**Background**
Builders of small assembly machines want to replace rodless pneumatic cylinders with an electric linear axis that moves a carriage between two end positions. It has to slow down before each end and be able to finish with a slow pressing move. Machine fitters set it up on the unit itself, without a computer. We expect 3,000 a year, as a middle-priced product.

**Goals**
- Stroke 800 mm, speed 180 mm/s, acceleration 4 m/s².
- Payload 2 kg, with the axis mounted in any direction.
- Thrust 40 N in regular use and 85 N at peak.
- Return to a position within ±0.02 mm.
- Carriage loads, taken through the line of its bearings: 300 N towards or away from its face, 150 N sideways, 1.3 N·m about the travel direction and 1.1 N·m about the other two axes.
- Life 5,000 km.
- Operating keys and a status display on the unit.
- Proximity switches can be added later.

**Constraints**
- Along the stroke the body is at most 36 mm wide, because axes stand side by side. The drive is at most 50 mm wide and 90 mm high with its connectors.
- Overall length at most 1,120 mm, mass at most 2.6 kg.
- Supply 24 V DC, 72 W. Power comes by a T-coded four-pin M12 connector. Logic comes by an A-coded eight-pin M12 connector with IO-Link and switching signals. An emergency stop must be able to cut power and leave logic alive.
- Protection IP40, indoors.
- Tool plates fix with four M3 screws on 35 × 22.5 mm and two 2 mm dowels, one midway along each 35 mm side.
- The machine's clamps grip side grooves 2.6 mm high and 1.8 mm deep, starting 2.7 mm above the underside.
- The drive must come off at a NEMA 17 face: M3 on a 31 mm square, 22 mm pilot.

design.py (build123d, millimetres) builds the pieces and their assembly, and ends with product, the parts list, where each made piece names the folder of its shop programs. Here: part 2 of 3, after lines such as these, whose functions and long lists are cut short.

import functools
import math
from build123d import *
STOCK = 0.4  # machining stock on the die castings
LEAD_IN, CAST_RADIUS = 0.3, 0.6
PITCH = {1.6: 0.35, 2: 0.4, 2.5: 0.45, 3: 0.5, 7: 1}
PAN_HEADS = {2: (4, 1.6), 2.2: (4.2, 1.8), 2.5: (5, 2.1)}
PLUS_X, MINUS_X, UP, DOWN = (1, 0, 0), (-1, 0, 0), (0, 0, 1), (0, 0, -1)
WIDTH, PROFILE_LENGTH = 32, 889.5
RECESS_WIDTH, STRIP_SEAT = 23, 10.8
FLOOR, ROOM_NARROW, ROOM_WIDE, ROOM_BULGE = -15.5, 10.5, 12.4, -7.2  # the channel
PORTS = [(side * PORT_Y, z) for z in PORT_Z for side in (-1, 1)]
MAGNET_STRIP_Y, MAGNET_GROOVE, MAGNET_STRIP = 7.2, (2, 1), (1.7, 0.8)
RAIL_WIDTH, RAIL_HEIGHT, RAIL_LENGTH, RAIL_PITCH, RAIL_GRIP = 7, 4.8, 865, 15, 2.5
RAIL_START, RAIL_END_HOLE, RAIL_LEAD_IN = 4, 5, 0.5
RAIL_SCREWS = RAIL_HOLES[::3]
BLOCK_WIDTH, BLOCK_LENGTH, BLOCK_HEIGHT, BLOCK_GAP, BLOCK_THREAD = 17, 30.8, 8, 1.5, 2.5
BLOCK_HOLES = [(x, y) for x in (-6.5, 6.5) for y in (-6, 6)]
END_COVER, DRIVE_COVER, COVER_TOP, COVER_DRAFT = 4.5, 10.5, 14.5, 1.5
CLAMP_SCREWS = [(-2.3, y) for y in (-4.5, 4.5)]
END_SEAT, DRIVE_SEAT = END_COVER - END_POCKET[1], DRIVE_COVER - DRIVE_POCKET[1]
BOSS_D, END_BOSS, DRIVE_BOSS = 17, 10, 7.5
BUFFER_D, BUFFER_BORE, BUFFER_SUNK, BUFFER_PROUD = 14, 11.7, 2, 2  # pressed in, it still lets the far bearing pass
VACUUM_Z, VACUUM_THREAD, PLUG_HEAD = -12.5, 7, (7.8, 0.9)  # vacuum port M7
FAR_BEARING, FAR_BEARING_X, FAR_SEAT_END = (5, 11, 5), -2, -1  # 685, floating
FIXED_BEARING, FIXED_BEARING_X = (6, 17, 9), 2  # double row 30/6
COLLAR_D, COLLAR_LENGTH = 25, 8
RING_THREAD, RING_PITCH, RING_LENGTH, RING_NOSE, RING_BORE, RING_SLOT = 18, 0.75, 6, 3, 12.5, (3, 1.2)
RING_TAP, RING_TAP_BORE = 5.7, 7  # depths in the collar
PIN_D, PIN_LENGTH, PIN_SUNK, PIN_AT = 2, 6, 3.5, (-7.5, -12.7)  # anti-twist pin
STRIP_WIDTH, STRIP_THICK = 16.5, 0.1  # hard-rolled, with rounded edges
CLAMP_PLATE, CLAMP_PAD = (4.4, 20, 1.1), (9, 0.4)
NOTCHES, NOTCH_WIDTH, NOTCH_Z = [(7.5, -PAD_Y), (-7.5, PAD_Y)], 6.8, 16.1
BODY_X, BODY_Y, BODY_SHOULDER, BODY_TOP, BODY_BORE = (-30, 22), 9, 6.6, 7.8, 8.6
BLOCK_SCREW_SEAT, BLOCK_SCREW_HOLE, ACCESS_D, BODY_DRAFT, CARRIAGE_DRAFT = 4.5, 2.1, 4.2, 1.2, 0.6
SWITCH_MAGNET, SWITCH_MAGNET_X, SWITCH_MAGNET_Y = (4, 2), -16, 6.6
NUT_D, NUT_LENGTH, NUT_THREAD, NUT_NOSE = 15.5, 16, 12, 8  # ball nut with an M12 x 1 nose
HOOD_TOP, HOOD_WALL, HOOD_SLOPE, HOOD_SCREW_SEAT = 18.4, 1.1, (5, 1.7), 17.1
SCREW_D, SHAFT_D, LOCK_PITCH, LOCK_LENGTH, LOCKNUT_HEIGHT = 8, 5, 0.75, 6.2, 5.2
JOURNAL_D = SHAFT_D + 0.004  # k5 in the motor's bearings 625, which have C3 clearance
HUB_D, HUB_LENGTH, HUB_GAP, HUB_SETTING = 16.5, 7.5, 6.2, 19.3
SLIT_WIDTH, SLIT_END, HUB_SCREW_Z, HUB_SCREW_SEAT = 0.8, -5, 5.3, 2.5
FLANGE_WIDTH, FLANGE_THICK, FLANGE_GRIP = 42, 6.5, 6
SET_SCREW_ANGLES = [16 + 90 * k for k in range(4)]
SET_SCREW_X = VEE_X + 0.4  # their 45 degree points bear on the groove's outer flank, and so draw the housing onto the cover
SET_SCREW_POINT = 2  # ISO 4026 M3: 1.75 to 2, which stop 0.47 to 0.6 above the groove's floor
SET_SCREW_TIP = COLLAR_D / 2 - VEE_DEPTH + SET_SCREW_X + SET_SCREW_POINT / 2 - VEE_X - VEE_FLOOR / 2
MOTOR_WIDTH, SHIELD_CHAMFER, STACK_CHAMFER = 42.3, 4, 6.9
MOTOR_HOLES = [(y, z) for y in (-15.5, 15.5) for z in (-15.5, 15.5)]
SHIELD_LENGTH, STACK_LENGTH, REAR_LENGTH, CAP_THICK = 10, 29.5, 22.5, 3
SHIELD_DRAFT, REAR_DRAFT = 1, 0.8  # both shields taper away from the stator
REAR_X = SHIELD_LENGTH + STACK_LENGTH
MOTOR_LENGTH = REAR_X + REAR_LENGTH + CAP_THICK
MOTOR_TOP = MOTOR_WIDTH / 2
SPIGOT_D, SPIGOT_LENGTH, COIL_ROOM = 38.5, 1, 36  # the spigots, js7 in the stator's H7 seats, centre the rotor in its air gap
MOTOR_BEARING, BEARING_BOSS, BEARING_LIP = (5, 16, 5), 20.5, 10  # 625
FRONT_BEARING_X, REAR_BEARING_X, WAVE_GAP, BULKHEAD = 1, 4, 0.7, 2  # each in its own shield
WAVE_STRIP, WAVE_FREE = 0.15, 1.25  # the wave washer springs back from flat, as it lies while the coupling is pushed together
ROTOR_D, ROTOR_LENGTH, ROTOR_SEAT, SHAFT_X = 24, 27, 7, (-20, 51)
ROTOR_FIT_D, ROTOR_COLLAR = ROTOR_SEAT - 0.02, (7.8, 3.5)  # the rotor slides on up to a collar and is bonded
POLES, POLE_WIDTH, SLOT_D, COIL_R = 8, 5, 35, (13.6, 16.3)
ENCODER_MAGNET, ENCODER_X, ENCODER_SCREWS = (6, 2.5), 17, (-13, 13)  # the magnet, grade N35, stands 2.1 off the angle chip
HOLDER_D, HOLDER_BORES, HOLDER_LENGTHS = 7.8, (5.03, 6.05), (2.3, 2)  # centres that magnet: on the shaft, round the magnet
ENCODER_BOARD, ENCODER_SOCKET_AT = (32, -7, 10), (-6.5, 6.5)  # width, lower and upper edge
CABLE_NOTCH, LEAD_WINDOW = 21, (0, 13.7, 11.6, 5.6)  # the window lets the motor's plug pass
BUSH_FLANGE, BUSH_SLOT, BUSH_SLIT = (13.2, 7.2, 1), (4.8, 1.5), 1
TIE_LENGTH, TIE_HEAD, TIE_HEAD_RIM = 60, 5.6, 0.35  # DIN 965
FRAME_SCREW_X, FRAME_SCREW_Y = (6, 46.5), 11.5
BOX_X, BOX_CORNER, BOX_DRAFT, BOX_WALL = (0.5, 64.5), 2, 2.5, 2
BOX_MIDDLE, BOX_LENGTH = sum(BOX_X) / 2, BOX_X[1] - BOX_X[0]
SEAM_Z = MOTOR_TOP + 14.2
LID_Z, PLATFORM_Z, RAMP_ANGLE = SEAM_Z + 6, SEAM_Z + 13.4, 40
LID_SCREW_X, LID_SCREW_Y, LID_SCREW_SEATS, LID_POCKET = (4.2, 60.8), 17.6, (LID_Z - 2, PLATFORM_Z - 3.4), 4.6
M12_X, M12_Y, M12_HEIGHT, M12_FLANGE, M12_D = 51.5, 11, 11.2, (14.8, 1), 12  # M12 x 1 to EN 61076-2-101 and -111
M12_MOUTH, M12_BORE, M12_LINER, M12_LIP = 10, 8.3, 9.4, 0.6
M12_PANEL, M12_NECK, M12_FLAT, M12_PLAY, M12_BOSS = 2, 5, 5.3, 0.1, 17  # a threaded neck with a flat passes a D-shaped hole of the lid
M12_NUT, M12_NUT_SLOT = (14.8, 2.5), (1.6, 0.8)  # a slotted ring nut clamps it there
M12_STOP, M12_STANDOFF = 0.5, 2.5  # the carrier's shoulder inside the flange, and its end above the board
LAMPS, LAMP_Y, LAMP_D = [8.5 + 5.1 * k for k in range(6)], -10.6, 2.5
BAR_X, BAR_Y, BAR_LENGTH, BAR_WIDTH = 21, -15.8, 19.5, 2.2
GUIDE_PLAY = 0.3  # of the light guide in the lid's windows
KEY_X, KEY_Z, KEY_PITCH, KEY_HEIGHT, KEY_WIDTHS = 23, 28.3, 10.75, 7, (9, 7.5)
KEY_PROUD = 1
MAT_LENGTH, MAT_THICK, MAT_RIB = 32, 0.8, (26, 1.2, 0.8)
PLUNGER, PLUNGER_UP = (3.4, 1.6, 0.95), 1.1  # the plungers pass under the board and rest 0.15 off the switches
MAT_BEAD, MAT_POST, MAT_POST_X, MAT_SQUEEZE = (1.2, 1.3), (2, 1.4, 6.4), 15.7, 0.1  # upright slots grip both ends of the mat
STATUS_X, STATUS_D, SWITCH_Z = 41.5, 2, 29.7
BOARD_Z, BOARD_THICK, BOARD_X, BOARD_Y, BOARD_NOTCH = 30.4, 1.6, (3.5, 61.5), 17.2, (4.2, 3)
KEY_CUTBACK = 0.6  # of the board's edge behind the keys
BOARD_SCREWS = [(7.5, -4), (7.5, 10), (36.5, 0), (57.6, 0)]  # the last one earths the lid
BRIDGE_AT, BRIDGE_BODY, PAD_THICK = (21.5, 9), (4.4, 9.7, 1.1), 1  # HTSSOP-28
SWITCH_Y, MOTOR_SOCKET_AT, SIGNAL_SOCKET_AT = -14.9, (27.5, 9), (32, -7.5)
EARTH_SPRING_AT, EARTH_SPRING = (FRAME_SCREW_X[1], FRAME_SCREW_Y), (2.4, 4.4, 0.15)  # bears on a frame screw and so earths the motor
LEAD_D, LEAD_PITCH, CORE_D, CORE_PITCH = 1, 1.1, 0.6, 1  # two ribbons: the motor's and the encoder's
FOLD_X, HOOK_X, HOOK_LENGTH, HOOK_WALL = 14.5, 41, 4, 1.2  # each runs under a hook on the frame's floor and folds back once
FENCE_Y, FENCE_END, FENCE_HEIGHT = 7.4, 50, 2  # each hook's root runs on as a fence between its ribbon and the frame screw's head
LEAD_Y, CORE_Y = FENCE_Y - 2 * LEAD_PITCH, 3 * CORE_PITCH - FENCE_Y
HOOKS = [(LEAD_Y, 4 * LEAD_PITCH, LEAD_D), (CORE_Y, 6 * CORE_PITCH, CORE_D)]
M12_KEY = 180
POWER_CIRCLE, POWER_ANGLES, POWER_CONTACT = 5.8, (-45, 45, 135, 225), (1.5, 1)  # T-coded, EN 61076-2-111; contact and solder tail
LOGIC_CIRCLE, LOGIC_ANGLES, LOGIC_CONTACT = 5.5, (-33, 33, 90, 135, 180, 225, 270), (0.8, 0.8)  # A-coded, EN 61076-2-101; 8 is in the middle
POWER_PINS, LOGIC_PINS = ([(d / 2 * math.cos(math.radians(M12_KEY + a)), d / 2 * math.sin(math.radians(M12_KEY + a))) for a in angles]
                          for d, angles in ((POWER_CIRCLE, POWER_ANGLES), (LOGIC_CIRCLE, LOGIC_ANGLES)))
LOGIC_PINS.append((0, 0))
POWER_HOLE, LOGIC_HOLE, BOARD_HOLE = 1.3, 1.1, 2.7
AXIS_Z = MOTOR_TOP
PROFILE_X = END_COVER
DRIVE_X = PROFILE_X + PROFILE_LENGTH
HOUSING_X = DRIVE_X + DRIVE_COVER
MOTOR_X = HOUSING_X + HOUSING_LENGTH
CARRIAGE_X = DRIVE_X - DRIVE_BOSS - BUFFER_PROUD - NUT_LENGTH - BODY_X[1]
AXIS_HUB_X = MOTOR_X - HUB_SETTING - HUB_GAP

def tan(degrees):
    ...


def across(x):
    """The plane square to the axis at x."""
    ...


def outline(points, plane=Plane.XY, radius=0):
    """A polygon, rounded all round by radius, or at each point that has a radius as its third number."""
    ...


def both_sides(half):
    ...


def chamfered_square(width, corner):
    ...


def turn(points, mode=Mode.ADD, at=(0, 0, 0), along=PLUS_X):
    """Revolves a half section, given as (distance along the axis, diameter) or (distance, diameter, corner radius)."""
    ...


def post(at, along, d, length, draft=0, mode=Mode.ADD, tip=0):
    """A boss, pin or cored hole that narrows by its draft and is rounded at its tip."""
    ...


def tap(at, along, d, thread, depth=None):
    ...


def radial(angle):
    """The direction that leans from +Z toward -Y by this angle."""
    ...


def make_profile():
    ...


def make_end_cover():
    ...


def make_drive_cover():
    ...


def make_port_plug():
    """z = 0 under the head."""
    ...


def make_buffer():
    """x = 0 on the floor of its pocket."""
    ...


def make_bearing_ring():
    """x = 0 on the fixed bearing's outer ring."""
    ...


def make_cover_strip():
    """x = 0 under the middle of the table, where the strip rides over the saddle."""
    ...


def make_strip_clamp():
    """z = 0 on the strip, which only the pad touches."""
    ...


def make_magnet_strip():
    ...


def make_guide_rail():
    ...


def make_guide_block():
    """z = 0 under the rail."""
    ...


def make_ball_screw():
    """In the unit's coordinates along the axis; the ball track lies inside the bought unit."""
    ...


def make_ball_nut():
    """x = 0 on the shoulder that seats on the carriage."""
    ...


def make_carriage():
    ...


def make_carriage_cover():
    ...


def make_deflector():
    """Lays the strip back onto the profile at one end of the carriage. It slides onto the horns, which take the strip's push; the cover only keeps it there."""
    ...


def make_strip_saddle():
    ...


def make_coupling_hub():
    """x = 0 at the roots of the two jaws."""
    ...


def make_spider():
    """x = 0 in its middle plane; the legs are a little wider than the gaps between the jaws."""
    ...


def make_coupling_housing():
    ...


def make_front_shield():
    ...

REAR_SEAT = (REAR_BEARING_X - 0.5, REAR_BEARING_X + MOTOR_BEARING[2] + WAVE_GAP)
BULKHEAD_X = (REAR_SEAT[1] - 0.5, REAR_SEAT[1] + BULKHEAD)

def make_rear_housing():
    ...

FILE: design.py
def make_lead_bush():
    """Closes the bulkhead's window once the motor's plug is through; the leads slip in by its slit. x = 0 under its flange."""
    with BuildPart() as bush:
        with BuildSketch(Plane.YZ):
            RectangleRounded(*BUSH_FLANGE[:2], 1.5)
        extrude(amount=BUSH_FLANGE[2], taper=3)
        with BuildSketch(Plane.YZ):
            RectangleRounded(LEAD_WINDOW[2] + 0.4, LEAD_WINDOW[3] + 0.4, 1)
        extrude(amount=-BULKHEAD - 0.7, taper=3)
        with BuildSketch(across(-BULKHEAD - 0.7)):
            RectangleRounded(*BUSH_SLOT, 0.6)
            Rectangle(BUSH_FLANGE[0], BUSH_SLIT, align=(Align.MAX, Align.CENTER))
        extrude(amount=BULKHEAD + 2, taper=-1, mode=Mode.SUBTRACT)
    return bush.part


@functools.cache
def make_rear_cap():
    """x = 0 on the rear housing."""
    width = MOTOR_WIDTH - 2 * (REAR_LENGTH + STOCK) * tan(REAR_DRAFT)
    with BuildPart() as cap:
        extrude(outline(chamfered_square(width, SHIELD_CHAMFER - 0.2), Plane.YZ, 1.5), CAP_THICK, dir=PLUS_X, taper=3)
        chamfer(cap.faces().sort_by(Axis.X)[-1].edges(), 0.4)
        post((0, 0, 0), MINUS_X, COIL_ROOM + 0.7, 1.2, 10)  # spigot
        post((-1.2, 0, 0), PLUS_X, COIL_ROOM - 2.8, 2, 6, Mode.SUBTRACT, CAST_RADIUS)
        for y, z in MOTOR_HOLES:
            turn([(0, 0), (0, TIE_HEAD), (TIE_HEAD_RIM, TIE_HEAD), (TIE_HEAD_RIM + (TIE_HEAD - 3.4) / 2, 3.4), (CAP_THICK, 3.25), (CAP_THICK, 0)], Mode.SUBTRACT, (CAP_THICK, y, z), MINUS_X)
    return cap.part


def make_stator():
    """x = 0 on its front face."""
    bore = ROTOR_D / 2 + 0.1
    with BuildPart() as stator:
        with BuildSketch(Plane.YZ):
            add(outline(chamfered_square(MOTOR_WIDTH, STACK_CHAMFER), radius=1))
            Circle(SLOT_D / 2, mode=Mode.SUBTRACT)
            with PolarLocations(SLOT_D / 2 - 2, POLES):
                Rectangle(6, POLE_WIDTH)
            with PolarLocations(bore, POLES):
                Rectangle(2.4, 7.6)
            Circle(bore, mode=Mode.SUBTRACT)
            with Locations(*MOTOR_HOLES):
                Circle(1.65, mode=Mode.SUBTRACT)
        extrude(amount=STACK_LENGTH)
        post((0, 0, 0), PLUS_X, SPIGOT_D, SPIGOT_LENGTH + 0.2, mode=Mode.SUBTRACT)
        post((STACK_LENGTH, 0, 0), MINUS_X, SPIGOT_D, SPIGOT_LENGTH + 0.2, mode=Mode.SUBTRACT)
    return stator.part


def make_stator_coil():
    """On the upper pole; x = 0 in the middle of the stack."""
    pole = STACK_LENGTH - 2 * (SPIGOT_LENGTH + 0.2)
    with BuildPart() as coil:
        with BuildSketch(Plane.XY.offset(COIL_R[0])):
            RectangleRounded(pole + 7, POLE_WIDTH + 4.8, 3)
            Rectangle(pole, POLE_WIDTH, mode=Mode.SUBTRACT)
        extrude(amount=COIL_R[1] - COIL_R[0])
    return coil.part


def make_rotor():
    """Two toothed caps on a disc magnet; x = 0 in the middle."""
    half = ROTOR_LENGTH / 2
    with BuildPart() as rotor:
        turn([(-half, ROTOR_SEAT), (-half, ROTOR_D), (-1.5, ROTOR_D), (-1.5, ROTOR_D - 2), (1.5, ROTOR_D - 2), (1.5, ROTOR_D), (half, ROTOR_D), (half, ROTOR_SEAT)])
    return rotor.part


SHAFT_SHOULDERS = (FRONT_BEARING_X + MOTOR_BEARING[2], REAR_X + REAR_BEARING_X)
ROTOR_X = SHIELD_LENGTH + (STACK_LENGTH - ROTOR_LENGTH) / 2


def make_motor_shaft():
    (start, end), (front, rear), (collar, collar_length) = SHAFT_X, SHAFT_SHOULDERS, ROTOR_COLLAR
    shoulder = ROTOR_FIT_D - 2 * LEAD_IN
    with BuildPart() as shaft:
        turn([(start, 0), (start, SHAFT_D - 2 * LEAD_IN), (start + LEAD_IN, JOURNAL_D), (front, JOURNAL_D), (front, shoulder), (ROTOR_X - collar_length, collar), (ROTOR_X, collar), (ROTOR_X, ROTOR_FIT_D),
              (rear - LEAD_IN, ROTOR_FIT_D), (rear, shoulder), (rear, JOURNAL_D), (end - LEAD_IN, JOURNAL_D), (end, SHAFT_D - 2 * LEAD_IN), (end, 0)])
    return shaft.part


def make_magnet_holder():
    """x = 0 on the shaft's end, where the magnet seats."""
    (shaft, magnet), (back, front) = HOLDER_BORES, HOLDER_LENGTHS
    with BuildPart() as holder:
        turn([(-back, shaft + 2 * LEAD_IN), (-back, HOLDER_D), (front, HOLDER_D), (front, magnet + 2 * LEAD_IN), (front - LEAD_IN, magnet), (0, magnet), (0, shaft), (LEAD_IN - back, shaft)])
    return holder.part


def make_wave_washer():
    """Three waves in two nested turns, drawn 0.1 into the bearing and into the seat's floor."""
    thick = 2 * WAVE_STRIP
    wave = (WAVE_GAP + 0.2 - thick) / 2
    rims = [Edge.make_spline([Vector(wave * (1 + math.cos(math.radians(3 * a))) - 0.1, 0, 0) + radial(a) * r for a in range(0, 360, 15)], periodic=True) for r in (12.2 / 2, 15.7 / 2)]
    with BuildPart() as washer:
        add(Solid.extrude(Face.make_surface_from_curves(*rims), (thick, 0, 0)))
    return washer.part


def encoder_board_outline():
    width, low, high = ENCODER_BOARD
    return both_sides([(width / 2 - 2, low), (width / 2, low + 2), (width / 2, high - 4), (width / 2 - 4, high)])


def make_encoder_board():
    with BuildPart() as board:
        extrude(outline(encoder_board_outline()), BOARD_THICK, dir=UP)
        for x in ENCODER_SCREWS:
            post((x, 0, 0), UP, BOARD_HOLE, BOARD_THICK, mode=Mode.SUBTRACT)
    return board.part


# ---- The controller
LID_SCREWS = [(x, way * LID_SCREW_Y) for x in LID_SCREW_X for way in (-1, 1)]
KEY_WALL = Plane((KEY_X, -MOTOR_WIDTH / 2 + (SEAM_Z - KEY_Z) * tan(BOX_DRAFT), KEY_Z), x_dir=PLUS_X, z_dir=(0, -1, -tan(BOX_DRAFT)))


def box_prism(z, inset=0):
    """From the seam up or down to z, with the controller's draft."""
    with BuildPart() as prism:
        with BuildSketch(Plane.XY.offset(SEAM_Z)):
            with Locations((BOX_MIDDLE, 0)):
                RectangleRounded(BOX_LENGTH - 2 * inset, MOTOR_WIDTH - 2 * inset, BOX_CORNER - inset / 3)
        extrude(amount=z - SEAM_Z, taper=BOX_DRAFT)
    return prism.part


def key_wall_inside(z):
    return BOX_WALL - MOTOR_WIDTH / 2 + (SEAM_Z - z) * tan(BOX_DRAFT)


def hook_window(y, width, thick):
    """Two corners of the room under a hook's arm, which is open through the floor."""
    way = math.copysign(1, y)
    return (HOOK_X - HOOK_LENGTH / 2 - 0.2, y - way * (width / 2 + HOOK_WALL + 0.2), MOTOR_TOP), (HOOK_X + HOOK_LENGTH / 2 + 0.2, y + way * width / 2, MOTOR_TOP + BOX_WALL + thick + 0.2)


def key_outlines(play=0):
    """The square middle key and the two round-ended ones beside it."""
    middle, outer = KEY_WIDTHS
    with BuildSketch() as keys:
        with Locations((-KEY_PITCH, 0), (KEY_PITCH, 0)):
            Rectangle(outer + 2 * play, KEY_HEIGHT + 2 * play)
        Rectangle(middle + 2 * play, KEY_HEIGHT + 2 * play)
        corners = keys.vertices().group_by(Axis.X)
        fillet([v for group in corners[1:-1] for v in group], 0.6 + play)
        corners = keys.vertices().group_by(Axis.X)
        fillet(corners[0] + corners[-1], KEY_HEIGHT / 2 - 0.2 + play)
    return keys.sketch


@functools.cache
def make_controller_frame():
    floor = MOTOR_TOP + BOX_WALL
    with BuildPart() as frame:
        add(box_prism(MOTOR_TOP))
        add(box_prism(floor, BOX_WALL), mode=Mode.SUBTRACT)
        for x, y in LID_SCREWS:
            post((x, y, floor), UP, 5.2, SEAM_Z - floor, 0.7)
            post((x, y, SEAM_Z), UP, 3.7, 1, 5)
            post((x, y, SEAM_Z + 1), DOWN, 1.85, 9, 0.6, Mode.SUBTRACT)
            post((x, y, MOTOR_TOP), UP, 2.8, 4.7, 1, Mode.SUBTRACT, CAST_RADIUS)
        for x in FRAME_SCREW_X:
            for y in (-FRAME_SCREW_Y, FRAME_SCREW_Y):
                post((x, y, MOTOR_TOP), UP, 2.8, BOX_WALL, -1, Mode.SUBTRACT)
        # Window for the cables
        with BuildSketch(Plane.XY.offset(MOTOR_TOP)):
            with Locations((REAR_X + (BULKHEAD_X[1] + REAR_LENGTH) / 2 - 0.7, 0)):
                RectangleRounded(REAR_LENGTH - BULKHEAD_X[1] - 1, CABLE_NOTCH, 1.5)
        extrude(amount=BOX_WALL, taper=-1, mode=Mode.SUBTRACT)
        # Hooks that keep the two ribbons on the floor, clear of the seam, the bosses and the screws
        for y, width, thick in HOOKS:
            (x0, y0, _), (x1, root, under) = hook_window(y, width, thick)
            extrude(outline([(x0, y0), (x1, y0), (x1, root), (x0, root)], Plane.XY.offset(MOTOR_TOP)), BOX_WALL, dir=UP, mode=Mode.SUBTRACT)
            wall = math.copysign(HOOK_WALL, y)
            tip = root - math.copysign(width, y) - wall
            hook = [(root, floor), (root + wall, floor), (root + wall, under + HOOK_WALL), (tip, under + HOOK_WALL), (tip, under), (tip + wall / 2, under - 0.4), (tip + wall, under), (root, under)]
            extrude(outline(hook, across(HOOK_X)), HOOK_LENGTH / 2, both=True)
            fence = [(HOOK_X, root), (FENCE_END, root), (FENCE_END, root + wall), (HOOK_X, root + wall)]
            extrude(outline(fence, Plane.XY.offset(floor)), FENCE_HEIGHT, dir=UP, taper=2)
        # A rib and two posts keep the foot and both ends of the keypad against the wall
        with BuildSketch(Plane.XY.offset(floor)):
            with Locations((KEY_X, key_wall_inside(floor) + MAT_THICK + 0.1)):
                RectangleRounded(*MAT_RIB[:2], 0.4, align=(Align.CENTER, Align.MIN))
        extrude(amount=MAT_RIB[2], taper=3)
        with BuildSketch(Plane.XY.offset(floor)):
            with Locations(*((KEY_X + way * MAT_POST_X, key_wall_inside(floor) + MAT_BEAD[1] - MAT_SQUEEZE) for way in (-1, 1))):
                RectangleRounded(*MAT_POST[:2], 0.3, align=(Align.CENTER, Align.MIN))
        extrude(amount=MAT_POST[2], taper=0.5)
        keys = Plane.XZ.offset(MOTOR_WIDTH / 2) * Pos(KEY_X, KEY_Z) * key_outlines(0.2)
        extrude(keys, BOX_WALL + 1, dir=(0, 1, 0), mode=Mode.SUBTRACT)
        post((STATUS_X, -MOTOR_WIDTH / 2, SWITCH_Z), (0, 1, 0), STATUS_D, BOX_WALL + 1, mode=Mode.SUBTRACT)
    return frame.part


@functools.cache
def make_keypad():
    """z = 0 on the face of the mat that lies against the frame's wall."""
    with BuildPart() as keypad:
        with BuildSketch():
            RectangleRounded(MAT_LENGTH, KEY_HEIGHT + 2.4, 1)
        extrude(amount=-MAT_THICK)
        extrude(key_outlines(), BOX_WALL + KEY_PROUD, dir=UP)
        for face in keypad.faces().group_by(Axis.Z)[-1]:
            fillet(face.edges(), 0.3)
        with BuildSketch(Plane.XY.offset(-MAT_THICK)):
            with Locations(*((k * KEY_PITCH, PLUNGER_UP) for k in (-1, 0, 1))):
                RectangleRounded(*PLUNGER[:2], 0.5)
        extrude(amount=-PLUNGER[2], taper=8)
        # A wedge-shaped bead at each end fills its slot
        floor = MOTOR_TOP + BOX_WALL - KEY_Z
        low, high = -KEY_HEIGHT / 2, floor + MAT_POST[2]
        bead = [(low, 0), (high, 0), *((y, -MAT_BEAD[1] - (y - floor) * tan(BOX_DRAFT + 0.5)) for y in (high, low))]
        for x in (-MAT_LENGTH / 2, MAT_LENGTH / 2 - MAT_BEAD[0]):
            extrude(outline(bead, across(x)), MAT_BEAD[0], dir=PLUS_X)
    return keypad.part


def make_status_lens():
    """z = 0 on the flange, inside the frame's wall."""
    with BuildPart() as lens:
        post((0, 0, 0), DOWN, 3.4, 1, 3)
        turn([(0, 0), (0, STATUS_D - 0.2), (BOX_WALL - LEAD_IN, STATUS_D - 0.25), (BOX_WALL + 0.1, STATUS_D - 0.5), (BOX_WALL + 0.1, 0)], along=UP)
    return lens.part


def lid_body(inset):
    """The lid's outside, or with an inset the room under it: a flat top that rises round the two plugs."""
    low, high, radius = LID_Z - inset, PLATFORM_Z - inset, M12_FLANGE[0] / 2 + 1.6 - inset / 2
    flank = (high - low) * tan(RAMP_ANGLE)
    with BuildPart() as body:
        with Locations((BOX_MIDDLE, 0, SEAM_Z)):
            Box(2 * BOX_LENGTH, 2 * MOTOR_WIDTH, low - SEAM_Z, align=(Align.CENTER, Align.CENTER, Align.MIN))
        with BuildSketch(Plane.XY.offset(low)):
            with Locations((M12_X - radius - flank, 0)):
                RectangleRounded(50, 2 * (M12_Y + radius + flank), radius + flank, align=(Align.MIN, Align.CENTER))
        extrude(amount=high - low, taper=RAMP_ANGLE)
        flats = body.faces().filter_by(Axis.Z).sort_by(Axis.Z)
        fillet(flats[1].inner_wires()[0].edges(), 2 if inset else 4.5)
        fillet(body.faces().sort_by(Axis.Z)[-1].edges(), 1.5)
        add(box_prism(PLATFORM_Z + 1, inset), mode=Mode.INTERSECT)
        walls = [f for f in body.faces() if f.bounding_box().min.Z < SEAM_Z + 0.01 < f.bounding_box().max.Z]
        fillet([e for f in walls for e in f.edges() if e.bounding_box().min.Z > SEAM_Z + 1], CAST_RADIUS if inset else 0.9)
    return body.part


def m12_neck_section(play=0):
    """Its flat lies opposite the coding key, and so turns the pins onto their holes in the board."""
    with BuildSketch() as section:
        Circle(M12_D / 2 + play)
        with Locations(Rot(0, 0, M12_KEY) * Pos(-M12_FLAT - play, 0)):
            Rectangle(M12_D, M12_D, align=(Align.MAX, Align.CENTER), mode=Mode.SUBTRACT)
    return section.sketch


@functools.cache
def controller_lid_casting():
    ceiling, board_top = LID_Z - BOX_WALL, BOARD_Z + BOARD_THICK
    with BuildPart() as lid:
        add(lid_body(0))
        add(lid_body(BOX_WALL), mode=Mode.SUBTRACT)
        # Bosses for the corner screws and the board
        with BuildPart():
            for x, y in LID_SCREWS:
                post((x, y, SEAM_Z), UP, 6.2, PLATFORM_Z - SEAM_Z, -2.5)
            for x, y in BOARD_SCREWS:
                post((x, y, board_top), UP, 5, PLATFORM_Z - board_top, -2)
            add(lid_body(BOX_WALL / 2) + box_prism(board_top, BOX_WALL), mode=Mode.INTERSECT)
        for x, y in LID_SCREWS:
            post((x, y, SEAM_Z), UP, 4.1, 1.2, 5, Mode.SUBTRACT)
        for x, y in LID_SCREWS[:2]:
            post((x, y, LID_SCREW_SEATS[0]), UP, LID_POCKET, 5, -4, Mode.SUBTRACT)
        with BuildSketch(Plane.XY.offset(LID_SCREW_SEATS[1])):
            with Locations(*((x + 3, y + math.copysign(3, y)) for x, y in LID_SCREWS[2:])):
                RectangleRounded(LID_POCKET + 6, LID_POCKET + 6, LID_POCKET / 2)
        extrude(amount=5, taper=-2, mode=Mode.SUBTRACT)
        # Rib that takes the bridges' heat
        with BuildSketch(Plane.XY.offset(board_top + BRIDGE_BODY[2] + 0.8 * PAD_THICK)):
            with Locations(BRIDGE_AT):
                RectangleRounded(*BRIDGE_BODY[:2], 1)
        extrude(amount=ceiling - board_top - BRIDGE_BODY[2], taper=-2)
        for y in (-M12_Y, M12_Y):
            seat = PLATFORM_Z - M12_FLANGE[1]
            post((M12_X, y, seat - M12_PANEL), UP, M12_BOSS, M12_PANEL - 0.5, -5)
            post((M12_X, y, seat), UP, M12_FLANGE[0] + 0.8, 2, -5, Mode.SUBTRACT)
            extrude(Pos(M12_X, y, seat) * m12_neck_section(M12_PLAY), M12_PANEL, dir=DOWN, taper=-3, mode=Mode.SUBTRACT)
        for x in LAMPS:
            post((x, LAMP_Y, LID_Z), DOWN, LAMP_D, BOX_WALL, -2, Mode.SUBTRACT)
        with BuildSketch(Plane.XY.offset(LID_Z)):
            with Locations((BAR_X, BAR_Y)):
                RectangleRounded(BAR_LENGTH, BAR_WIDTH, 0.7)
        extrude(amount=-BOX_WALL, taper=-2, mode=Mode.SUBTRACT)
    return lid.part


def make_controller_lid():
    with BuildPart() as lid:
        add(controller_lid_casting())
        for x, y in LID_SCREWS:
            post((x, y, SEAM_Z), UP, 2.5, PLATFORM_Z - SEAM_Z, mode=Mode.SUBTRACT)
        for x, y in BOARD_SCREWS:
            tap((x, y, BOARD_Z + BOARD_THICK), UP, 2.5, 5.2, 6.2)
    return lid.part


@functools.cache
def make_light_guide():
    """z = 0 on the lid's ceiling: a plate with six pins and a bar, each running from its lamp up through the lid."""
    thick, legs = 1.2, LID_Z - BOX_WALL - BOARD_Z - BOARD_THICK - 1.2
    with BuildPart() as guide:
        with BuildSketch():
            with Locations((sum(LAMPS) / len(LAMPS), LAMP_Y)):
                RectangleRounded(LAMPS[-1] - LAMPS[0] + 3.6, 4, 1)
            with Locations((BAR_X, BAR_Y + 1)):
                RectangleRounded(BAR_LENGTH + 2, 6, 1)
        extrude(amount=-thick, taper=2)
        for x in LAMPS:
            post((x, LAMP_Y, 0), UP, LAMP_D - GUIDE_PLAY, BOX_WALL, 1.5)
            post((x, LAMP_Y, -thick), DOWN, LAMP_D - GUIDE_PLAY, legs - thick, 1.5)
        for z, height in ((0, BOX_WALL), (-thick, thick - legs)):
            with BuildSketch(Plane.XY.offset(z)):
                with Locations((BAR_X, BAR_Y)):
                    RectangleRounded(BAR_LENGTH - GUIDE_PLAY, BAR_WIDTH - GUIDE_PLAY, 0.6)
            extrude(amount=height, taper=1.5)
    return guide.part


def main_board_outline():
    (start, end), (long, deep) = BOARD_X, BOARD_NOTCH
    half = lambda edge: [(start, BOARD_Y - deep), (start + long, BOARD_Y - deep), (start + long, edge), (end - long, edge), (end - long, BOARD_Y - deep), (end, BOARD_Y - deep)]
    return outline([*half(BOARD_Y), *((x, -y) for x, y in reversed(half(BOARD_Y - KEY_CUTBACK)))], radius=1)


def make_main_board():
    with BuildPart() as board:
        extrude(main_board_outline(), BOARD_THICK, dir=UP)
        with Locations(*BOARD_SCREWS):
            Hole(BOARD_HOLE / 2)
        with Locations((M12_X, M12_Y)), Locations(*POWER_PINS):
            Hole(POWER_HOLE / 2)
        with Locations((M12_X, -M12_Y)), Locations(*LOGIC_PINS):
            Hole(LOGIC_HOLE / 2)
    return board.part


PAD_SIZE = (10, 5)


def make_thermal_pad():
    with BuildPart() as pad:
        with BuildSketch():
            RectangleRounded(*PAD_SIZE, 1)
        extrude(amount=PAD_THICK)
    return pad.part


# ---- Bought parts, to their catalogue sizes
M12_TOP, M12_FOOT = M12_FLANGE[1] + M12_HEIGHT, BOARD_Z + BOARD_THICK - PLATFORM_Z + M12_FLANGE[1]


@functools.cache
def make_m12_plug():
    """The panel plug's shell. It holds the contact carrier between a step and its rolled lip, so that the lid takes every push and pull. z = 0 under its flange."""
    top = M12_TOP
    with BuildPart() as plug:
        turn([(-M12_NECK, M12_BORE), (-M12_NECK, M12_D - 1), (0.5 - M12_NECK, M12_D), (0, M12_D), (0, M12_FLANGE[0]), (M12_FLANGE[1] - 0.2, M12_FLANGE[0]), (M12_FLANGE[1], M12_FLANGE[0] - 0.4),
              (M12_FLANGE[1], M12_D), (top - 2, M12_D), (top - 1.4, 10.8), (top - 0.3, 10.8), (top, 10.4), (top, M12_BORE + LEAD_IN),
              (top - M12_LIP, M12_BORE), (top - M12_LIP, M12_LINER), (M12_STOP, M12_LINER), (M12_STOP, M12_BORE)], along=UP)
        with BuildSketch():
            Circle(M12_D)
            add(m12_neck_section(), mode=Mode.SUBTRACT)
        extrude(amount=-M12_NECK, mode=Mode.SUBTRACT)
    return plug.part


def make_m12_nut():
    """z = 0 on the face that bears on the lid; a tubular key turns it by two slots."""
    (d, height), (width, depth) = M12_NUT, M12_NUT_SLOT
    with BuildPart() as nut:
        turn([(0, M12_D), (0, d), (height - LEAD_IN, d), (height, d - 2 * LEAD_IN), (height, M12_D)], along=UP)
        with Locations((0, 0, height)):
            Box(2 * d, width, 2 * depth, mode=Mode.SUBTRACT)
    return nut.part


def make_m12_insulator(pins, contact_d):
    """The black contact carrier with the coding key, inside that shell, whose origin it shares. Only its pins reach the board."""
    floor, end, top = M12_TOP - M12_MOUTH + 1, M12_FOOT + M12_STANDOFF, M12_TOP - M12_LIP
    with BuildPart() as carrier:
        turn([(end, 0), (end, M12_BORE), (M12_STOP, M12_BORE), (M12_STOP, M12_LINER), (top, M12_LINER), (top, M12_BORE), (floor, M12_BORE), (floor, 0)], along=UP)
        with Locations(Rot(0, 0, M12_KEY) * Pos(3.9, 0, floor)):
            Box(1, 1.4, M12_MOUTH - 2, align=(Align.CENTER, Align.CENTER, Align.MIN))
        for x, y in pins:
            post((x, y, M12_FOOT), UP, contact_d, floor - M12_FOOT, mode=Mode.SUBTRACT)
    return carrier.part


@functools.cache
def make_m12_contact(d, tail_d):
    end, root, tip = M12_FOOT - BOARD_THICK - 1, M12_FOOT + M12_STANDOFF, M12_TOP - 3
    with BuildPart() as contact:
        post((0, 0, root), UP, d, tip - root, tip=LEAD_IN)
        post((0, 0, root), DOWN, tail_d, root - end, tip=LEAD_IN)
    return contact.part


def make_earth_spring():
    """Its foot is soldered on z = 0; its crest is drawn 0.3 into the screw's head."""
    width, length, thick = EARTH_SPRING
    crest = BOARD_Z - MOTOR_TOP - BOX_WALL - PAN_HEADS[2.5][1] + 0.3
    with BuildPart() as spring:
        with BuildSketch(Plane.YZ):
            with BuildLine():
                FilletPolyline((length / 2, thick / 2), (-length / 2, thick / 2), (-length / 2, 1.4), (length / 2, 3.2), (0.8, crest - thick / 2), (-0.8, crest - thick / 2), (-1.6, crest - 1), radius=0.5)
            trace(line_width=thick)
        extrude(amount=width / 2, both=True)
    return spring.part


def make_socket(width, depth, height, mouth):
    """Keyed side-entry socket on z = 0, open toward +X."""
    with BuildPart() as socket:
        Box(depth, width, height, align=(Align.CENTER, Align.CENTER, Align.MIN))
        add(make_wire_plug(width - 0.04, depth, height, mouth), mode=Mode.SUBTRACT)
    return socket.part


def make_wire_plug(width, depth, height, mouth, section=None):
    """The crimp housing in that socket, with its key on top; outside the mouth it has its full section."""
    with BuildPart() as plug:
        with Locations((depth / 2 - mouth, 0, height / 2)):
            Box(mouth, width - 1.4, height - 1.2, align=(Align.MIN, Align.CENTER, Align.CENTER))
        with Locations((depth / 2 - mouth, 0, height - 0.45)):
            Box(mouth, 2, 0.9, align=(Align.MIN, Align.CENTER, Align.CENTER))
        if section:
            with Locations((depth / 2, 0, height)):
                Box(PLUG_GRIP, *section, align=(Align.MIN, Align.CENTER, Align.MAX))
    return plug.part


MOTOR_SOCKET, SIGNAL_SOCKET = (11.9, 6, 5.5, 4.8), (8, 4.25, 2.9, 3)  # JST PH 4 and SH 6
MOTOR_PLUG, SIGNAL_PLUG, PLUG_GRIP = (9.8, 4.5), (7, 2.8), 2  # the sections of PHR-4 and SHR-06V-S, and how far they stand out


def make_key_switch():
    """Side-push switch on z = 0; its stem points to +Y."""
    with BuildPart() as switch:
        Box(3.5, 2.9, 1.35, align=(Align.CENTER, Align.CENTER, Align.MIN))
        with Locations((0, 0, 0.7)):
            Box(1.7, 2.1, 1, align=(Align.CENTER, Align.MIN, Align.CENTER))
    return switch.part


def make_bridge_chip():
    with BuildPart() as chip:
        Box(*BRIDGE_BODY, align=(Align.CENTER, Align.CENTER, Align.MIN))
        with GridLocations(1, 0.65, 1, 14):
            Box(6.4, 0.25, 0.2, align=(Align.CENTER, Align.CENTER, Align.MIN))
    return chip.part


def hex_socket(z, flats, depth):
    with BuildSketch(Plane.XY.offset(z)) as socket:
        RegularPolygon(flats / 2, 6, major_radius=False)
    extrude(socket.sketch, -depth, mode=Mode.SUBTRACT)


def cross_recess(z, width, depth):
    with Locations((0, 0, z)):
        Box(width, 0.5, 2 * depth, mode=Mode.SUBTRACT)
        Box(0.5, width, 2 * depth, mode=Mode.SUBTRACT)


def shank(d, length, top=0):
    return [(-length, 0), (-length, 0.76 * d), (0.12 * d - length, d), (top, d)]


@functools.cache
def make_cap_screw(d, length):
    head, key = {2: (3.8, 1.5), 2.5: (4.5, 2), 3: (5.5, 2.5)}[d]
    with BuildPart() as screw:
        turn([*shank(d, length), (0, head), (0.9 * d, head), (d, head - 0.16 * d), (d, 0)], along=UP)
        hex_socket(d, key, 0.55 * d)
    return screw.part


@functools.cache
def make_pan_screw(d, length):
    head, height = PAN_HEADS[d]
    tip = [(-length, 0), (-length, 0.4), (0.8 * d - length, d), (0, d)] if d == 2.2 else shank(d, length)
    with BuildPart() as screw:
        turn([*tip, (0, head), (0.45 * height, head), (0.8 * height, 0.85 * head), (height, 0.6 * head), (height, 0)], along=UP)
        cross_recess(height, 0.55 * head, 0.6 * height)
    return screw.part


def make_tie_screw():
    with BuildPart() as screw:
        turn([*shank(3, TIE_LENGTH, -TIE_HEAD_RIM - (TIE_HEAD - 3) / 2), (-TIE_HEAD_RIM, TIE_HEAD), (0, TIE_HEAD - 0.1), (0, 0)], along=UP)
        cross_recess(0, 3, 1.1)
    return screw.part


def make_set_screw(length):
    with BuildPart() as screw:
        turn([(-length, 0), (-length, SET_SCREW_POINT), ((3 - SET_SCREW_POINT) / 2 - length, 3), (0, 3), (0, 0)], along=UP)
        hex_socket(0, 1.5, 0.39 * length)
    return screw.part


def make_locknut():
    with BuildPart() as nut:
        with BuildSketch():
            RegularPolygon(5, 6, major_radius=False)
        extrude(amount=LOCKNUT_HEIGHT)
        turn([(0, 6), (0, 9.9), (0.6, 11.6), (LOCKNUT_HEIGHT - 0.6, 11.6), (LOCKNUT_HEIGHT, 9.9), (LOCKNUT_HEIGHT, 6)], Mode.INTERSECT, along=UP)
    return nut.part


def make_bearing_ring_pair(bore, outside, width):
    """Inner and outer ring; the outer one carries balls and shields."""
    split = bore + 0.32 * (outside - bore)
    with BuildPart() as inner:
        turn([(0, bore), (0, split), (width, split), (width, bore)], along=UP)
    with BuildPart() as outer:
        turn([(0.3, split + 0.1), (0.3, outside - 0.3 * (outside - bore)), (0, outside - 0.3 * (outside - bore)), (0, outside), (width, outside),
              (width, outside - 0.3 * (outside - bore)), (width - 0.3, outside - 0.3 * (outside - bore)), (width - 0.3, split + 0.1)], along=UP)
    return inner.part, outer.part


def make_disc(d, height):
    """A disc magnet or a dowel pin."""
    with BuildPart() as disc:
        Cylinder(d / 2, height, align=(Align.CENTER, Align.CENTER, Align.MIN))
        chamfer(disc.edges().filter_by(GeomType.CIRCLE), 0.15)
    return disc.part

def pointing(at, way):
    """Places a piece at a point with its own +Z along this way."""
    return Plane(at, z_dir=way).location


def copies(name, count):
    return [f"{name}-{k + 1}" for k in range(count)]


if __name__ == "__main__":
    unit = Pos(0, 0, AXIS_Z)
    profile = unit * Pos(PROFILE_X)
    far, drive = profile * Rot(0, 0, 180), unit * Pos(DRIVE_X)
    table, housing, motor = unit * Pos(CARRIAGE_X), unit * Pos(HOUSING_X), unit * Pos(MOTOR_X)
    rear = motor * Pos(REAR_X)
    stack_middle = motor * Pos(SHIELD_LENGTH + STACK_LENGTH / 2)
    hubs = [unit * Pos(AXIS_HUB_X), motor * Pos(-HUB_SETTING) * Rot(90, 0, 0) * Rot(0, 180, 0)]
    encoder = rear * Plane((ENCODER_X + BOARD_THICK, 0, 0), x_dir=(0, -1, 0), z_dir=MINUS_X).location
    encoder_socket = encoder * Pos(-ENCODER_SOCKET_AT[0], ENCODER_SOCKET_AT[1], BOARD_THICK) * Rot(0, 0, 90)
    under_board = lambda x, y: motor * Pos(x, y, BOARD_Z) * Rot(180, 0, 0)
    board_top, clamp_z = BOARD_Z + BOARD_THICK, STRIP_SEAT + STRIP_THICK
    far_inner, far_outer = make_bearing_ring_pair(*FAR_BEARING)
    fixed_inner, fixed_outer = make_bearing_ring_pair(*FIXED_BEARING)
    motor_inner, motor_outer = make_bearing_ring_pair(*MOTOR_BEARING)
    motor_bearings = [motor * pointing((x, 0, 0), PLUS_X) for x in (FRONT_BEARING_X, REAR_X + REAR_BEARING_X)]
    buffer, hub, coil, deflector = make_buffer(), make_coupling_hub(), make_stator_coil(), make_deflector()
    motor_socket, signal_sockets = under_board(*MOTOR_SOCKET_AT) * Rot(0, 0, 180), [under_board(*SIGNAL_SOCKET_AT) * Rot(0, 0, 180), encoder_socket]
    power, logic = (motor * Pos(M12_X, y, PLATFORM_Z - M12_FLANGE[1]) for y in (M12_Y, -M12_Y))

    assembly = Compound(children=[
        profile * make_profile(),  # Profile-1
        *[profile * Pos(PROFILE_LENGTH / 2, y, STRIP_SEAT - MAGNET_GROOVE[1]) * make_magnet_strip() for y in (-MAGNET_STRIP_Y, MAGNET_STRIP_Y)],  # Magnet strip
        profile * Pos(RAIL_START, 0, FLOOR) * make_guide_rail(),  # Guide rail-1
        *[profile * Pos(RAIL_START + x, 0, FLOOR + RAIL_GRIP) * make_cap_screw(2, 6) for x in RAIL_SCREWS],  # Rail screw
        far * make_end_cover(),  # End cover-1
        *[far * pointing((END_SEAT, y, z), PLUS_X) * make_cap_screw(3, 10) for y, z in PORTS],  # End cover screw
        far * pointing((END_COVER - PLUG_HEAD[1], 0, VACUUM_Z), PLUS_X) * make_port_plug(),  # Port plug-1
        far * pointing((FAR_BEARING_X, 0, 0), MINUS_X) * far_inner,  # Far bearing inner-1
        far * pointing((FAR_BEARING_X, 0, 0), MINUS_X) * far_outer,  # Far bearing outer-1
        *[end * Pos(BUFFER_SUNK - boss) * Rot(0, 0, 180) * buffer for end, boss in ((far, END_BOSS), (drive, DRIVE_BOSS))],  # Buffer
        drive * make_drive_cover(),  # Drive cover-1
        *[drive * pointing((DRIVE_SEAT, y, z), PLUS_X) * make_cap_screw(3, 16) for y, z in PORTS],  # Drive cover screw
        drive * pointing((FIXED_BEARING_X, 0, 0), PLUS_X) * fixed_inner,  # Fixed bearing inner-1
        drive * pointing((FIXED_BEARING_X, 0, 0), PLUS_X) * fixed_outer,  # Fixed bearing outer-1
        drive * Pos(FIXED_BEARING_X + FIXED_BEARING[2]) * make_bearing_ring(),  # Bearing ring-1
        drive * pointing((FIXED_BEARING_X + FIXED_BEARING[2], 0, 0), PLUS_X) * make_locknut(),  # Locknut-1
        drive * pointing((DRIVE_COVER - PIN_SUNK, *PIN_AT), PLUS_X) * make_disc(PIN_D, PIN_LENGTH),  # Anti-twist pin-1
        table * make_cover_strip(),  # Cover strip-1
        *[end * Pos(CLAMP_SCREWS[0][0], 0, clamp_z) * make_strip_clamp() for end in (far, drive)],  # Strip clamp
        *[end * Pos(x, y, clamp_z + CLAMP_PAD[1] + CLAMP_PLATE[2] + 3) * make_set_screw(3) for end in (far, drive) for x, y in CLAMP_SCREWS],  # Strip screw
        unit * make_ball_screw(),  # Ball screw-1
        table * Pos(BODY_X[1]) * make_ball_nut(),  # Ball nut-1
        table * make_carriage(),  # Carriage-1
        table * Pos(0, 0, FLOOR) * make_guide_block(),  # Guide block-1
        *[table * Pos(x, y, BLOCK_SCREW_SEAT) * make_cap_screw(2, 14) for x, y in BLOCK_HOLES],  # Block screw
        *[table * pointing((SWITCH_MAGNET_X, way * SWITCH_MAGNET_Y, 0), (0, way, 0)) * make_disc(*SWITCH_MAGNET) for way in (-1, 1)],  # Switch magnet
        table * make_strip_saddle(),  # Strip saddle-1
        table * make_carriage_cover(),  # Carriage cover-1
        *[table * Rot(0, 0, angle) * deflector for angle in (0, 180)],  # Deflector
        *[table * Pos(x, y, HOOD_SCREW_SEAT) * make_pan_screw(2, 4) for x, y in NOTCHES],  # Carriage cover screw
        *[place * hub for place in hubs],  # Coupling hub
        *[place * pointing((-HUB_LENGTH / 2, HUB_SCREW_SEAT, HUB_SCREW_Z), (0, 1, 0)) * make_cap_screw(2.5, 8) for place in hubs],  # Hub screw
        unit * Pos(AXIS_HUB_X + HUB_GAP / 2) * make_spider(),  # Spider-1
        housing * make_coupling_housing(),  # Coupling housing-1
        *[housing * pointing(Vector(SET_SCREW_X, 0, 0) + radial(a) * (SET_SCREW_TIP + 4), radial(a)) * make_set_screw(4) for a in SET_SCREW_ANGLES],  # Collar screw
        *[motor * pointing((-FLANGE_GRIP, y, z), MINUS_X) * make_cap_screw(3, 10) for y, z in MOTOR_HOLES],  # Motor screw
        motor * make_front_shield(),  # Front shield-1
        motor * Pos(SHIELD_LENGTH) * make_stator(),  # Stator-1
        *[stack_middle * Rot(360 / POLES * k, 0, 0) * coil for k in range(POLES)],  # Stator coil
        stack_middle * make_rotor(),  # Rotor-1
        motor * make_motor_shaft(),  # Motor shaft-1
        *[place * motor_inner for place in motor_bearings],  # Motor bearing inner
        *[place * motor_outer for place in motor_bearings],  # Motor bearing outer
        rear * Pos(REAR_SEAT[1] - WAVE_GAP) * make_wave_washer(),  # Wave washer-1
        rear * make_rear_housing(),  # Rear housing-1
        rear * Pos(BULKHEAD_X[1], *LEAD_WINDOW[:2]) * make_lead_bush(),  # Lead bush-1
        motor * pointing((SHAFT_X[1], 0, 0), PLUS_X) * make_disc(*ENCODER_MAGNET),  # Encoder magnet-1
        motor * Pos(SHAFT_X[1]) * make_magnet_holder(),  # Magnet holder-1
        encoder * make_encoder_board(),  # Encoder board-1
        *[rear * pointing((ENCODER_X + BOARD_THICK, y, 0), PLUS_X) * make_pan_screw(2.5, 6) for y in ENCODER_SCREWS],  # Encoder screw
        rear * Pos(REAR_LENGTH) * make_rear_cap(),  # Rear cap-1
        *[motor * pointing((MOTOR_LENGTH, y, z), PLUS_X) * make_tie_screw() for y, z in MOTOR_HOLES],  # Tie screw
        motor * make_controller_frame(),  # Controller frame-1
        *[motor * Pos(x, y, MOTOR_TOP + BOX_WALL) * make_pan_screw(2.5, 6) for x in FRAME_SCREW_X for y in (-FRAME_SCREW_Y, FRAME_SCREW_Y)],  # Frame screw
        motor * KEY_WALL.offset(-BOX_WALL).location * make_keypad(),  # Keypad-1
        motor * pointing((STATUS_X, key_wall_inside(SWITCH_Z - 1.7), SWITCH_Z), (0, -1, 0)) * make_status_lens(),  # Status lens-1
        motor * make_controller_lid(),  # Controller lid-1
        motor * Pos(0, 0, LID_Z - BOX_WALL) * make_light_guide(),  # Light guide-1
        power * make_m12_plug(),  # Power plug-1
        logic * make_m12_plug(),  # Logic plug-1
        *[place * pointing((0, 0, -M12_PANEL), DOWN) * make_m12_nut() for place in (power, logic)],  # Plug nut
        power * make_m12_insulator(POWER_PINS, POWER_CONTACT[0]),  # Power plug insulator-1
        logic * make_m12_insulator(LOGIC_PINS, LOGIC_CONTACT[0]),  # Logic plug insulator-1
        *[power * Pos(x, y) * make_m12_contact(*POWER_CONTACT) for x, y in POWER_PINS],  # Power plug pin
        *[logic * Pos(x, y) * make_m12_contact(*LOGIC_CONTACT) for x, y in LOGIC_PINS],  # Logic plug pin
        motor * Pos(0, 0, BOARD_Z) * make_main_board(),  # Main board-1
        *[motor * pointing((x, y, BOARD_Z), DOWN) * make_pan_screw(2.5, 6) for x, y in BOARD_SCREWS],  # Board screw
        motor * Pos(*BRIDGE_AT, board_top) * make_bridge_chip(),  # Bridge chip-1
        motor * Pos(*BRIDGE_AT, board_top + BRIDGE_BODY[2] - 0.2 * PAD_THICK) * Rot(0, 0, 90) * make_thermal_pad(),  # Thermal pad-1
        under_board(*EARTH_SPRING_AT) * make_earth_spring(),  # Earth spring-1
        *[under_board(KEY_X + k * KEY_PITCH, SWITCH_Y) * make_key_switch() for k in (-1, 0, 1)],  # Key switch
        motor_socket * make_socket(*MOTOR_SOCKET),  # Motor socket-1
        motor_socket * make_wire_plug(*MOTOR_SOCKET, MOTOR_PLUG),  # Motor lead plug-1
        *[place * make_socket(*SIGNAL_SOCKET) for place in signal_sockets],  # Encoder socket
        *[place * make_wire_plug(*SIGNAL_SOCKET, SIGNAL_PLUG) for place in signal_sockets],  # Encoder plug
        *[motor * Pos(x, y, LID_SCREW_SEATS[0]) * make_pan_screw(2.2, 9.5) for x, y in LID_SCREWS[:2]],  # Front lid screw
        *[motor * Pos(x, y, LID_SCREW_SEATS[1]) * make_pan_screw(2.2, 16) for x, y in LID_SCREWS[2:]],  # Rear lid screw
    ])

    def made(material, finish, **more):
        return {"material": material, "finish": finish, **more}

    def thread(male, d, pitch, start, end):
        return {"male": male, "d": d, "pitch": pitch, "from": start, "to": end}

    def put(names, way, travel):
        return {"put": [names] if isinstance(names, str) else names, "from": list(way), "travel": travel}

    def in_motor(x, y, z, way):
        return ["frame", [MOTOR_X + x, y, AXIS_Z + z], list(way)]

    DIE_CAST, SILVER, MINUS_Y, PLUS_Y = "aluminium A380", "#c9cbcc paint", (0, -1, 0), (0, 1, 0)
    BALL_SCREW = "ball screw 8 x 8, rolled, ends ground, hexagon socket 3 in the far end, with nut M12 x 1"
    GUIDE = "miniature recirculating ball guide size 7, rail 865 with chamfered ends, long block"
    MOTOR = "frameless hybrid stepper motor 42 x 29.5, 1.8 deg, 24 V 1.8 A, 0.35 N m"
    POWER_PLUG, LOGIC_PLUG = (f"M12 panel plug, front mounting, straight solder pins, {kind}" for kind in ("T-coded, 4 pins, 63 V 12 A", "A-coded, 8 pins, 30 V 2 A"))
    neck_thread = thread(True, M12_D, 1, [0, 0, -0.5], [0, 0, -M12_NECK])
    DOUBLE_ROW = "double-row angular contact ball bearing 30/6-2Z, 6 x 17 x 9"
    lock_x, collar_end = DRIVE_X + FIXED_BEARING_X + FIXED_BEARING[2], DRIVE_COVER + COLLAR_LENGTH
    pieces = {
        "Profile": made("aluminium 6063-T6", "anodised aluminium"),
        "End cover": made(DIE_CAST, SILVER, threads=[thread(False, VACUUM_THREAD, 1, [END_COVER - PLUG_HEAD[1], 0, VACUUM_Z], [0, 0, VACUUM_Z])]),
        "Drive cover": made(DIE_CAST, SILVER, threads=[thread(False, RING_THREAD, RING_PITCH, [collar_end, 0, 0], [collar_end - RING_TAP, 0, 0])]),
        "Buffer": made("TPU", "#d8c48a plastic"),
        "Bearing ring": made("free-cutting steel 11SMnPb30", "blackened steel", threads=[thread(True, RING_THREAD, RING_PITCH, [RING_NOSE, 0, 0], [RING_LENGTH, 0, 0])]),
        "Cover strip": made("stainless spring steel 301", "stainless steel", flexible=True),
        "Strip clamp": made(DIE_CAST, "aluminium"),
        "Carriage": made(DIE_CAST, "aluminium", threads=[thread(False, NUT_THREAD, 1, [BODY_X[1], 0, 0], [BODY_X[1] - NUT_NOSE - 1.5, 0, 0])]),
        "Carriage cover": made("PC-ABS", "#c9cbcc plastic"),
        "Deflector": made("acetal (POM)", "#b9bbbc plastic"),
        "Strip saddle": made("acetal (POM)", "white plastic"),
        "Coupling hub": made("aluminium 7075-T6", "aluminium"),
        "Spider": made("TPU", "#c0281e plastic"),
        "Coupling housing": made(DIE_CAST, SILVER),
        "Front shield": made(DIE_CAST, SILVER),
        "Rear housing": made(DIE_CAST, SILVER),
        "Lead bush": made("TPU", "black rubber"),
        "Rear cap": made(DIE_CAST, SILVER),
        "Motor shaft": made("stainless steel 303", "stainless steel"),
        "Magnet holder": made("brass C360", "brass"),
        "Encoder board": made("FR4", "green plastic"),
        "Controller frame": made("PC-ABS V0", "#38393b plastic"),
        "Keypad": made("silicone", "#2f9fd0 plastic"),
        "Status lens": made("PC", "#5a5d60 plastic"),
        "Controller lid": made(DIE_CAST, SILVER),
        "Light guide": made("PC", "#5a5d60 plastic"),
        "Main board": made("FR4", "green plastic"),
        "Thermal pad": made("silicone", "#8fa3b5 plastic"),
    }
    for name, piece in pieces.items():
        piece["folder"] = name.lower().replace(" ", "_")
    bright = ("End cover screw", "Drive cover screw", "Motor screw", "Collar screw")
    pieces |= {
        "Magnet strip": {"bought": "bonded ferrite magnet strip 1.7 x 0.8, self-adhesive, cut to length", "material": "rubber", "finish": "black rubber", "grams": 4.5},
        "Port plug": {"bought": "pneumatic blanking plug M7, polyamide, hexagon socket 4", "material": "plastic", "finish": "#2f9fd0 plastic", "grams": 0.2,
                      "threads": [thread(True, VACUUM_THREAD, 1, [0, 0, 0], [0, 0, PLUG_HEAD[1] + 0.2 - END_COVER])]},
        "Guide rail": {"bought": GUIDE, "material": "steel", "finish": "steel", "grams": 190},
        "Guide block": {"bought": GUIDE, "material": "steel", "finish": "steel", "grams": 15,
                        "threads": [thread(False, 2, PITCH[2], [x, y, BLOCK_HEIGHT], [x, y, BLOCK_HEIGHT - BLOCK_THREAD]) for x, y in BLOCK_HOLES]},
        "Ball screw": {"bought": BALL_SCREW, "material": "steel", "finish": "steel", "grams": 335,
                       "threads": [thread(True, FIXED_BEARING[0], LOCK_PITCH, [lock_x - 0.5, 0, 0], [lock_x + LOCK_LENGTH, 0, 0])]},
        "Ball nut": {"bought": BALL_SCREW, "material": "steel", "finish": "steel", "grams": 21, "threads": [thread(True, NUT_THREAD, 1, [0, 0, 0], [-NUT_NOSE, 0, 0])]},
        "Fixed bearing inner": {"bought": DOUBLE_ROW, "material": "steel", "finish": "steel", "grams": 3},
        "Fixed bearing outer": {"bought": DOUBLE_ROW, "material": "steel", "finish": "steel", "grams": 7},
        "Stator": {"bought": MOTOR, "material": "steel", "finish": "#303133 paint", "grams": 205},
        "Stator coil": {"bought": MOTOR, "material": "copper", "finish": "copper", "grams": 4},
        "Rotor": {"bought": MOTOR, "material": "steel", "finish": "steel", "grams": 84},
        "Wave washer": {"bought": f"wave spring washer 15.7 x 12.2 x {WAVE_STRIP} for a bearing 625, two nested turns, free height {WAVE_FREE}",
                        "material": "spring steel", "finish": "steel", "flexible": True, "grams": 0.2},
        "Power plug": {"bought": POWER_PLUG, "material": "brass", "finish": "nickel", "grams": 6, "threads": [neck_thread]},
        "Power plug insulator": {"bought": POWER_PLUG, "material": "plastic", "finish": "black plastic", "grams": 1.8},
        "Power plug pin": {"bought": POWER_PLUG, "material": "brass", "finish": "brass", "grams": 0.4},
        "Logic plug": {"bought": LOGIC_PLUG, "material": "brass", "finish": "nickel", "grams": 6, "threads": [neck_thread]},
        "Logic plug insulator": {"bought": LOGIC_PLUG, "material": "plastic", "finish": "black plastic", "grams": 1.8},
        "Logic plug pin": {"bought": LOGIC_PLUG, "material": "brass", "finish": "brass", "grams": 0.1},
        "Plug nut": {"bought": "slotted ring nut M12 x 1, 14.8 x 2.5, for a panel plug", "material": "brass", "finish": "nickel", "grams": 1.2,
                     "threads": [thread(False, M12_D, 1, [0, 0, 0], [0, 0, M12_NUT[1]])]},
        "Earth spring": {"bought": "surface-mount earthing spring finger 4.4 x 2.4, free height 6, gold-plated", "material": "phosphor bronze", "finish": "brass", "flexible": True, "grams": 0.05},
        "Tie screw": {"bought": "DIN 965 countersunk screw M3 x 60, cross recess", "material": "steel", "finish": "zinc steel",
                      "threads": [thread(True, 3, PITCH[3], [0, 0, -2], [0, 0, -TIE_LENGTH])]},
        "Bridge chip": {"bought": "DRV8452SPWP stepper driver chip, two H-bridges of 0.1 ohm, 48 V 4 A, loss 1.3 W", "material": "plastic", "finish": "black plastic", "grams": 0.1},
        "Key switch": {"bought": "side-push tactile switch EVQP7C", "material": "plastic", "finish": "steel", "grams": 0.1},
        "Motor socket": {"bought": "JST S4B-PH-SM4-TB socket, 4 pins, 2 A", "material": "plastic", "finish": "#efe8d2 plastic", "grams": 0.4},
        "Motor lead plug": {"bought": "JST PHR-4 crimp plug, 4 pins, 2 A", "material": "plastic", "finish": "white plastic", "grams": 0.3},
        "Encoder socket": {"bought": "JST SM06B-SRSS-TB socket, 6 pins, 1 A", "material": "plastic", "finish": "#efe8d2 plastic", "grams": 0.2},
        "Encoder plug": {"bought": "JST SHR-06V-S crimp plug, 6 pins, 1 A", "material": "plastic", "finish": "white plastic", "grams": 0.1},
        **{name: {"bought": standard, **({"finish": "zinc steel"} if name in bright else {})} for name, standard in {
            "Far bearing inner": "BEARING 685", "Far bearing outer": "BEARING 685", "Motor bearing inner": "BEARING 625", "Motor bearing outer": "BEARING 625",
            "Rail screw": "ISO4762 M2x6", "End cover screw": "ISO4762 M3x10", "Drive cover screw": "ISO4762 M3x16", "Block screw": "ISO4762 M2x14",
            "Hub screw": "ISO4762 M2.5x8", "Motor screw": "ISO4762 M3x10", "Strip screw": "ISO4026 M3x3", "Collar screw": "ISO4026 M3x4",
            "Carriage cover screw": "ISO7045 M2x4", "Encoder screw": "ISO7045 M2.5x6", "Frame screw": "ISO7045 M2.5x6", "Board screw": "ISO7045 M2.5x6",
            "Front lid screw": "TAPPING 2.2x9.5", "Rear lid screw": "TAPPING 2.2x16", "Locknut": "ISO4032 M6x0.75", "Anti-twist pin": "ISO2338 2x6",
            "Switch magnet": "MAGNET 4x2", "Encoder magnet": "MAGNET 6x2.5"}.items()},  # the kind that is magnetised across its diameter
    }

    def motor_lead(k):
        """From the bush up into the controller, along the floor under its hook, and back in one fold that opens as the lid is lifted 25 mm."""
        bush_y, y, pin_y = LEAD_WINDOW[0] + LEAD_PITCH * k, LEAD_Y + LEAD_PITCH * k, MOTOR_SOCKET_AT[1] + 2 * k
        bush_x, low, r = REAR_X + BULKHEAD_X[1] + BUSH_FLANGE[2], MOTOR_TOP + BOX_WALL + LEAD_D / 2 + 0.05, 3 * LEAD_D
        rise = (low - LEAD_WINDOW[1]) / 2
        return [in_motor(REAR_X + 1.5, bush_y, LEAD_WINDOW[1], PLUS_X), in_motor(bush_x, bush_y, LEAD_WINDOW[1], PLUS_X),
                in_motor(bush_x + rise, (bush_y + y) / 2, low - rise, (0, (y - bush_y) / rise / 2, 1)), in_motor(bush_x, y, low, MINUS_X), in_motor(FOLD_X, y, low, MINUS_X),
                in_motor(FOLD_X - r, (3 * y + pin_y) / 4, low + r, (0, (pin_y - y) / r / 6, 1)), in_motor(FOLD_X, (y + pin_y) / 2, low + 2 * r, (1, (pin_y - y) / r / 6, 0)),
                in_motor(MOTOR_SOCKET_AT[0] - MOTOR_SOCKET[1] / 2 - PLUG_GRIP, pin_y, BOARD_Z - MOTOR_SOCKET[2] / 2, PLUS_X)]

    def encoder_core(k):
        """Up from the encoder's plug and over into its lane, and then the same way as the motor's leads. Pin 1 lies toward -Y in both sockets."""
        x, plug_y, y = REAR_X + ENCODER_X - SIGNAL_SOCKET[2] / 2, ENCODER_SOCKET_AT[0] + CORE_PITCH * k, CORE_Y + CORE_PITCH * k
        low, high = MOTOR_TOP + BOX_WALL + CORE_D / 2 + 0.05, BOARD_Z - SIGNAL_SOCKET[2] / 2
        r = (high - low) / 2
        return [in_motor(x, plug_y, ENCODER_SOCKET_AT[1] + SIGNAL_SOCKET[1] / 2 + PLUG_GRIP, UP), in_motor(x, y, low - r, UP), in_motor(x - r, y, low, MINUS_X), in_motor(FOLD_X, y, low, MINUS_X),
                in_motor(FOLD_X - r, y, low + r, UP), in_motor(FOLD_X, y, high, PLUS_X),
                in_motor(SIGNAL_SOCKET_AT[0] - SIGNAL_SOCKET[1] / 2 - PLUG_GRIP, SIGNAL_SOCKET_AT[1] + CORE_PITCH * k, high, PLUS_X)]

    motor_leads = [{"d": LEAD_D, "finish": f"{colour} plastic", "through": motor_lead(k - 1.5)} for k, colour in enumerate(("black", "green", "blue", "red"))]
    encoder_cores = [{"d": CORE_D, "finish": f"{colour} plastic", "through": encoder_core(k - 2.5)} for k, colour in enumerate(("red", "black", "white", "yellow", "green", "blue"))]
    power_carrier, logic_carrier = ["Power plug insulator-1", *copies("Power plug pin", 4)], ["Logic plug insulator-1", *copies("Logic plug pin", 8)]

    product = {
        "name": "Ball-screw linear unit, size 32, 800 mm stroke, with integrated stepper drive",
        "yearly": 3000,
        "pieces": pieces,
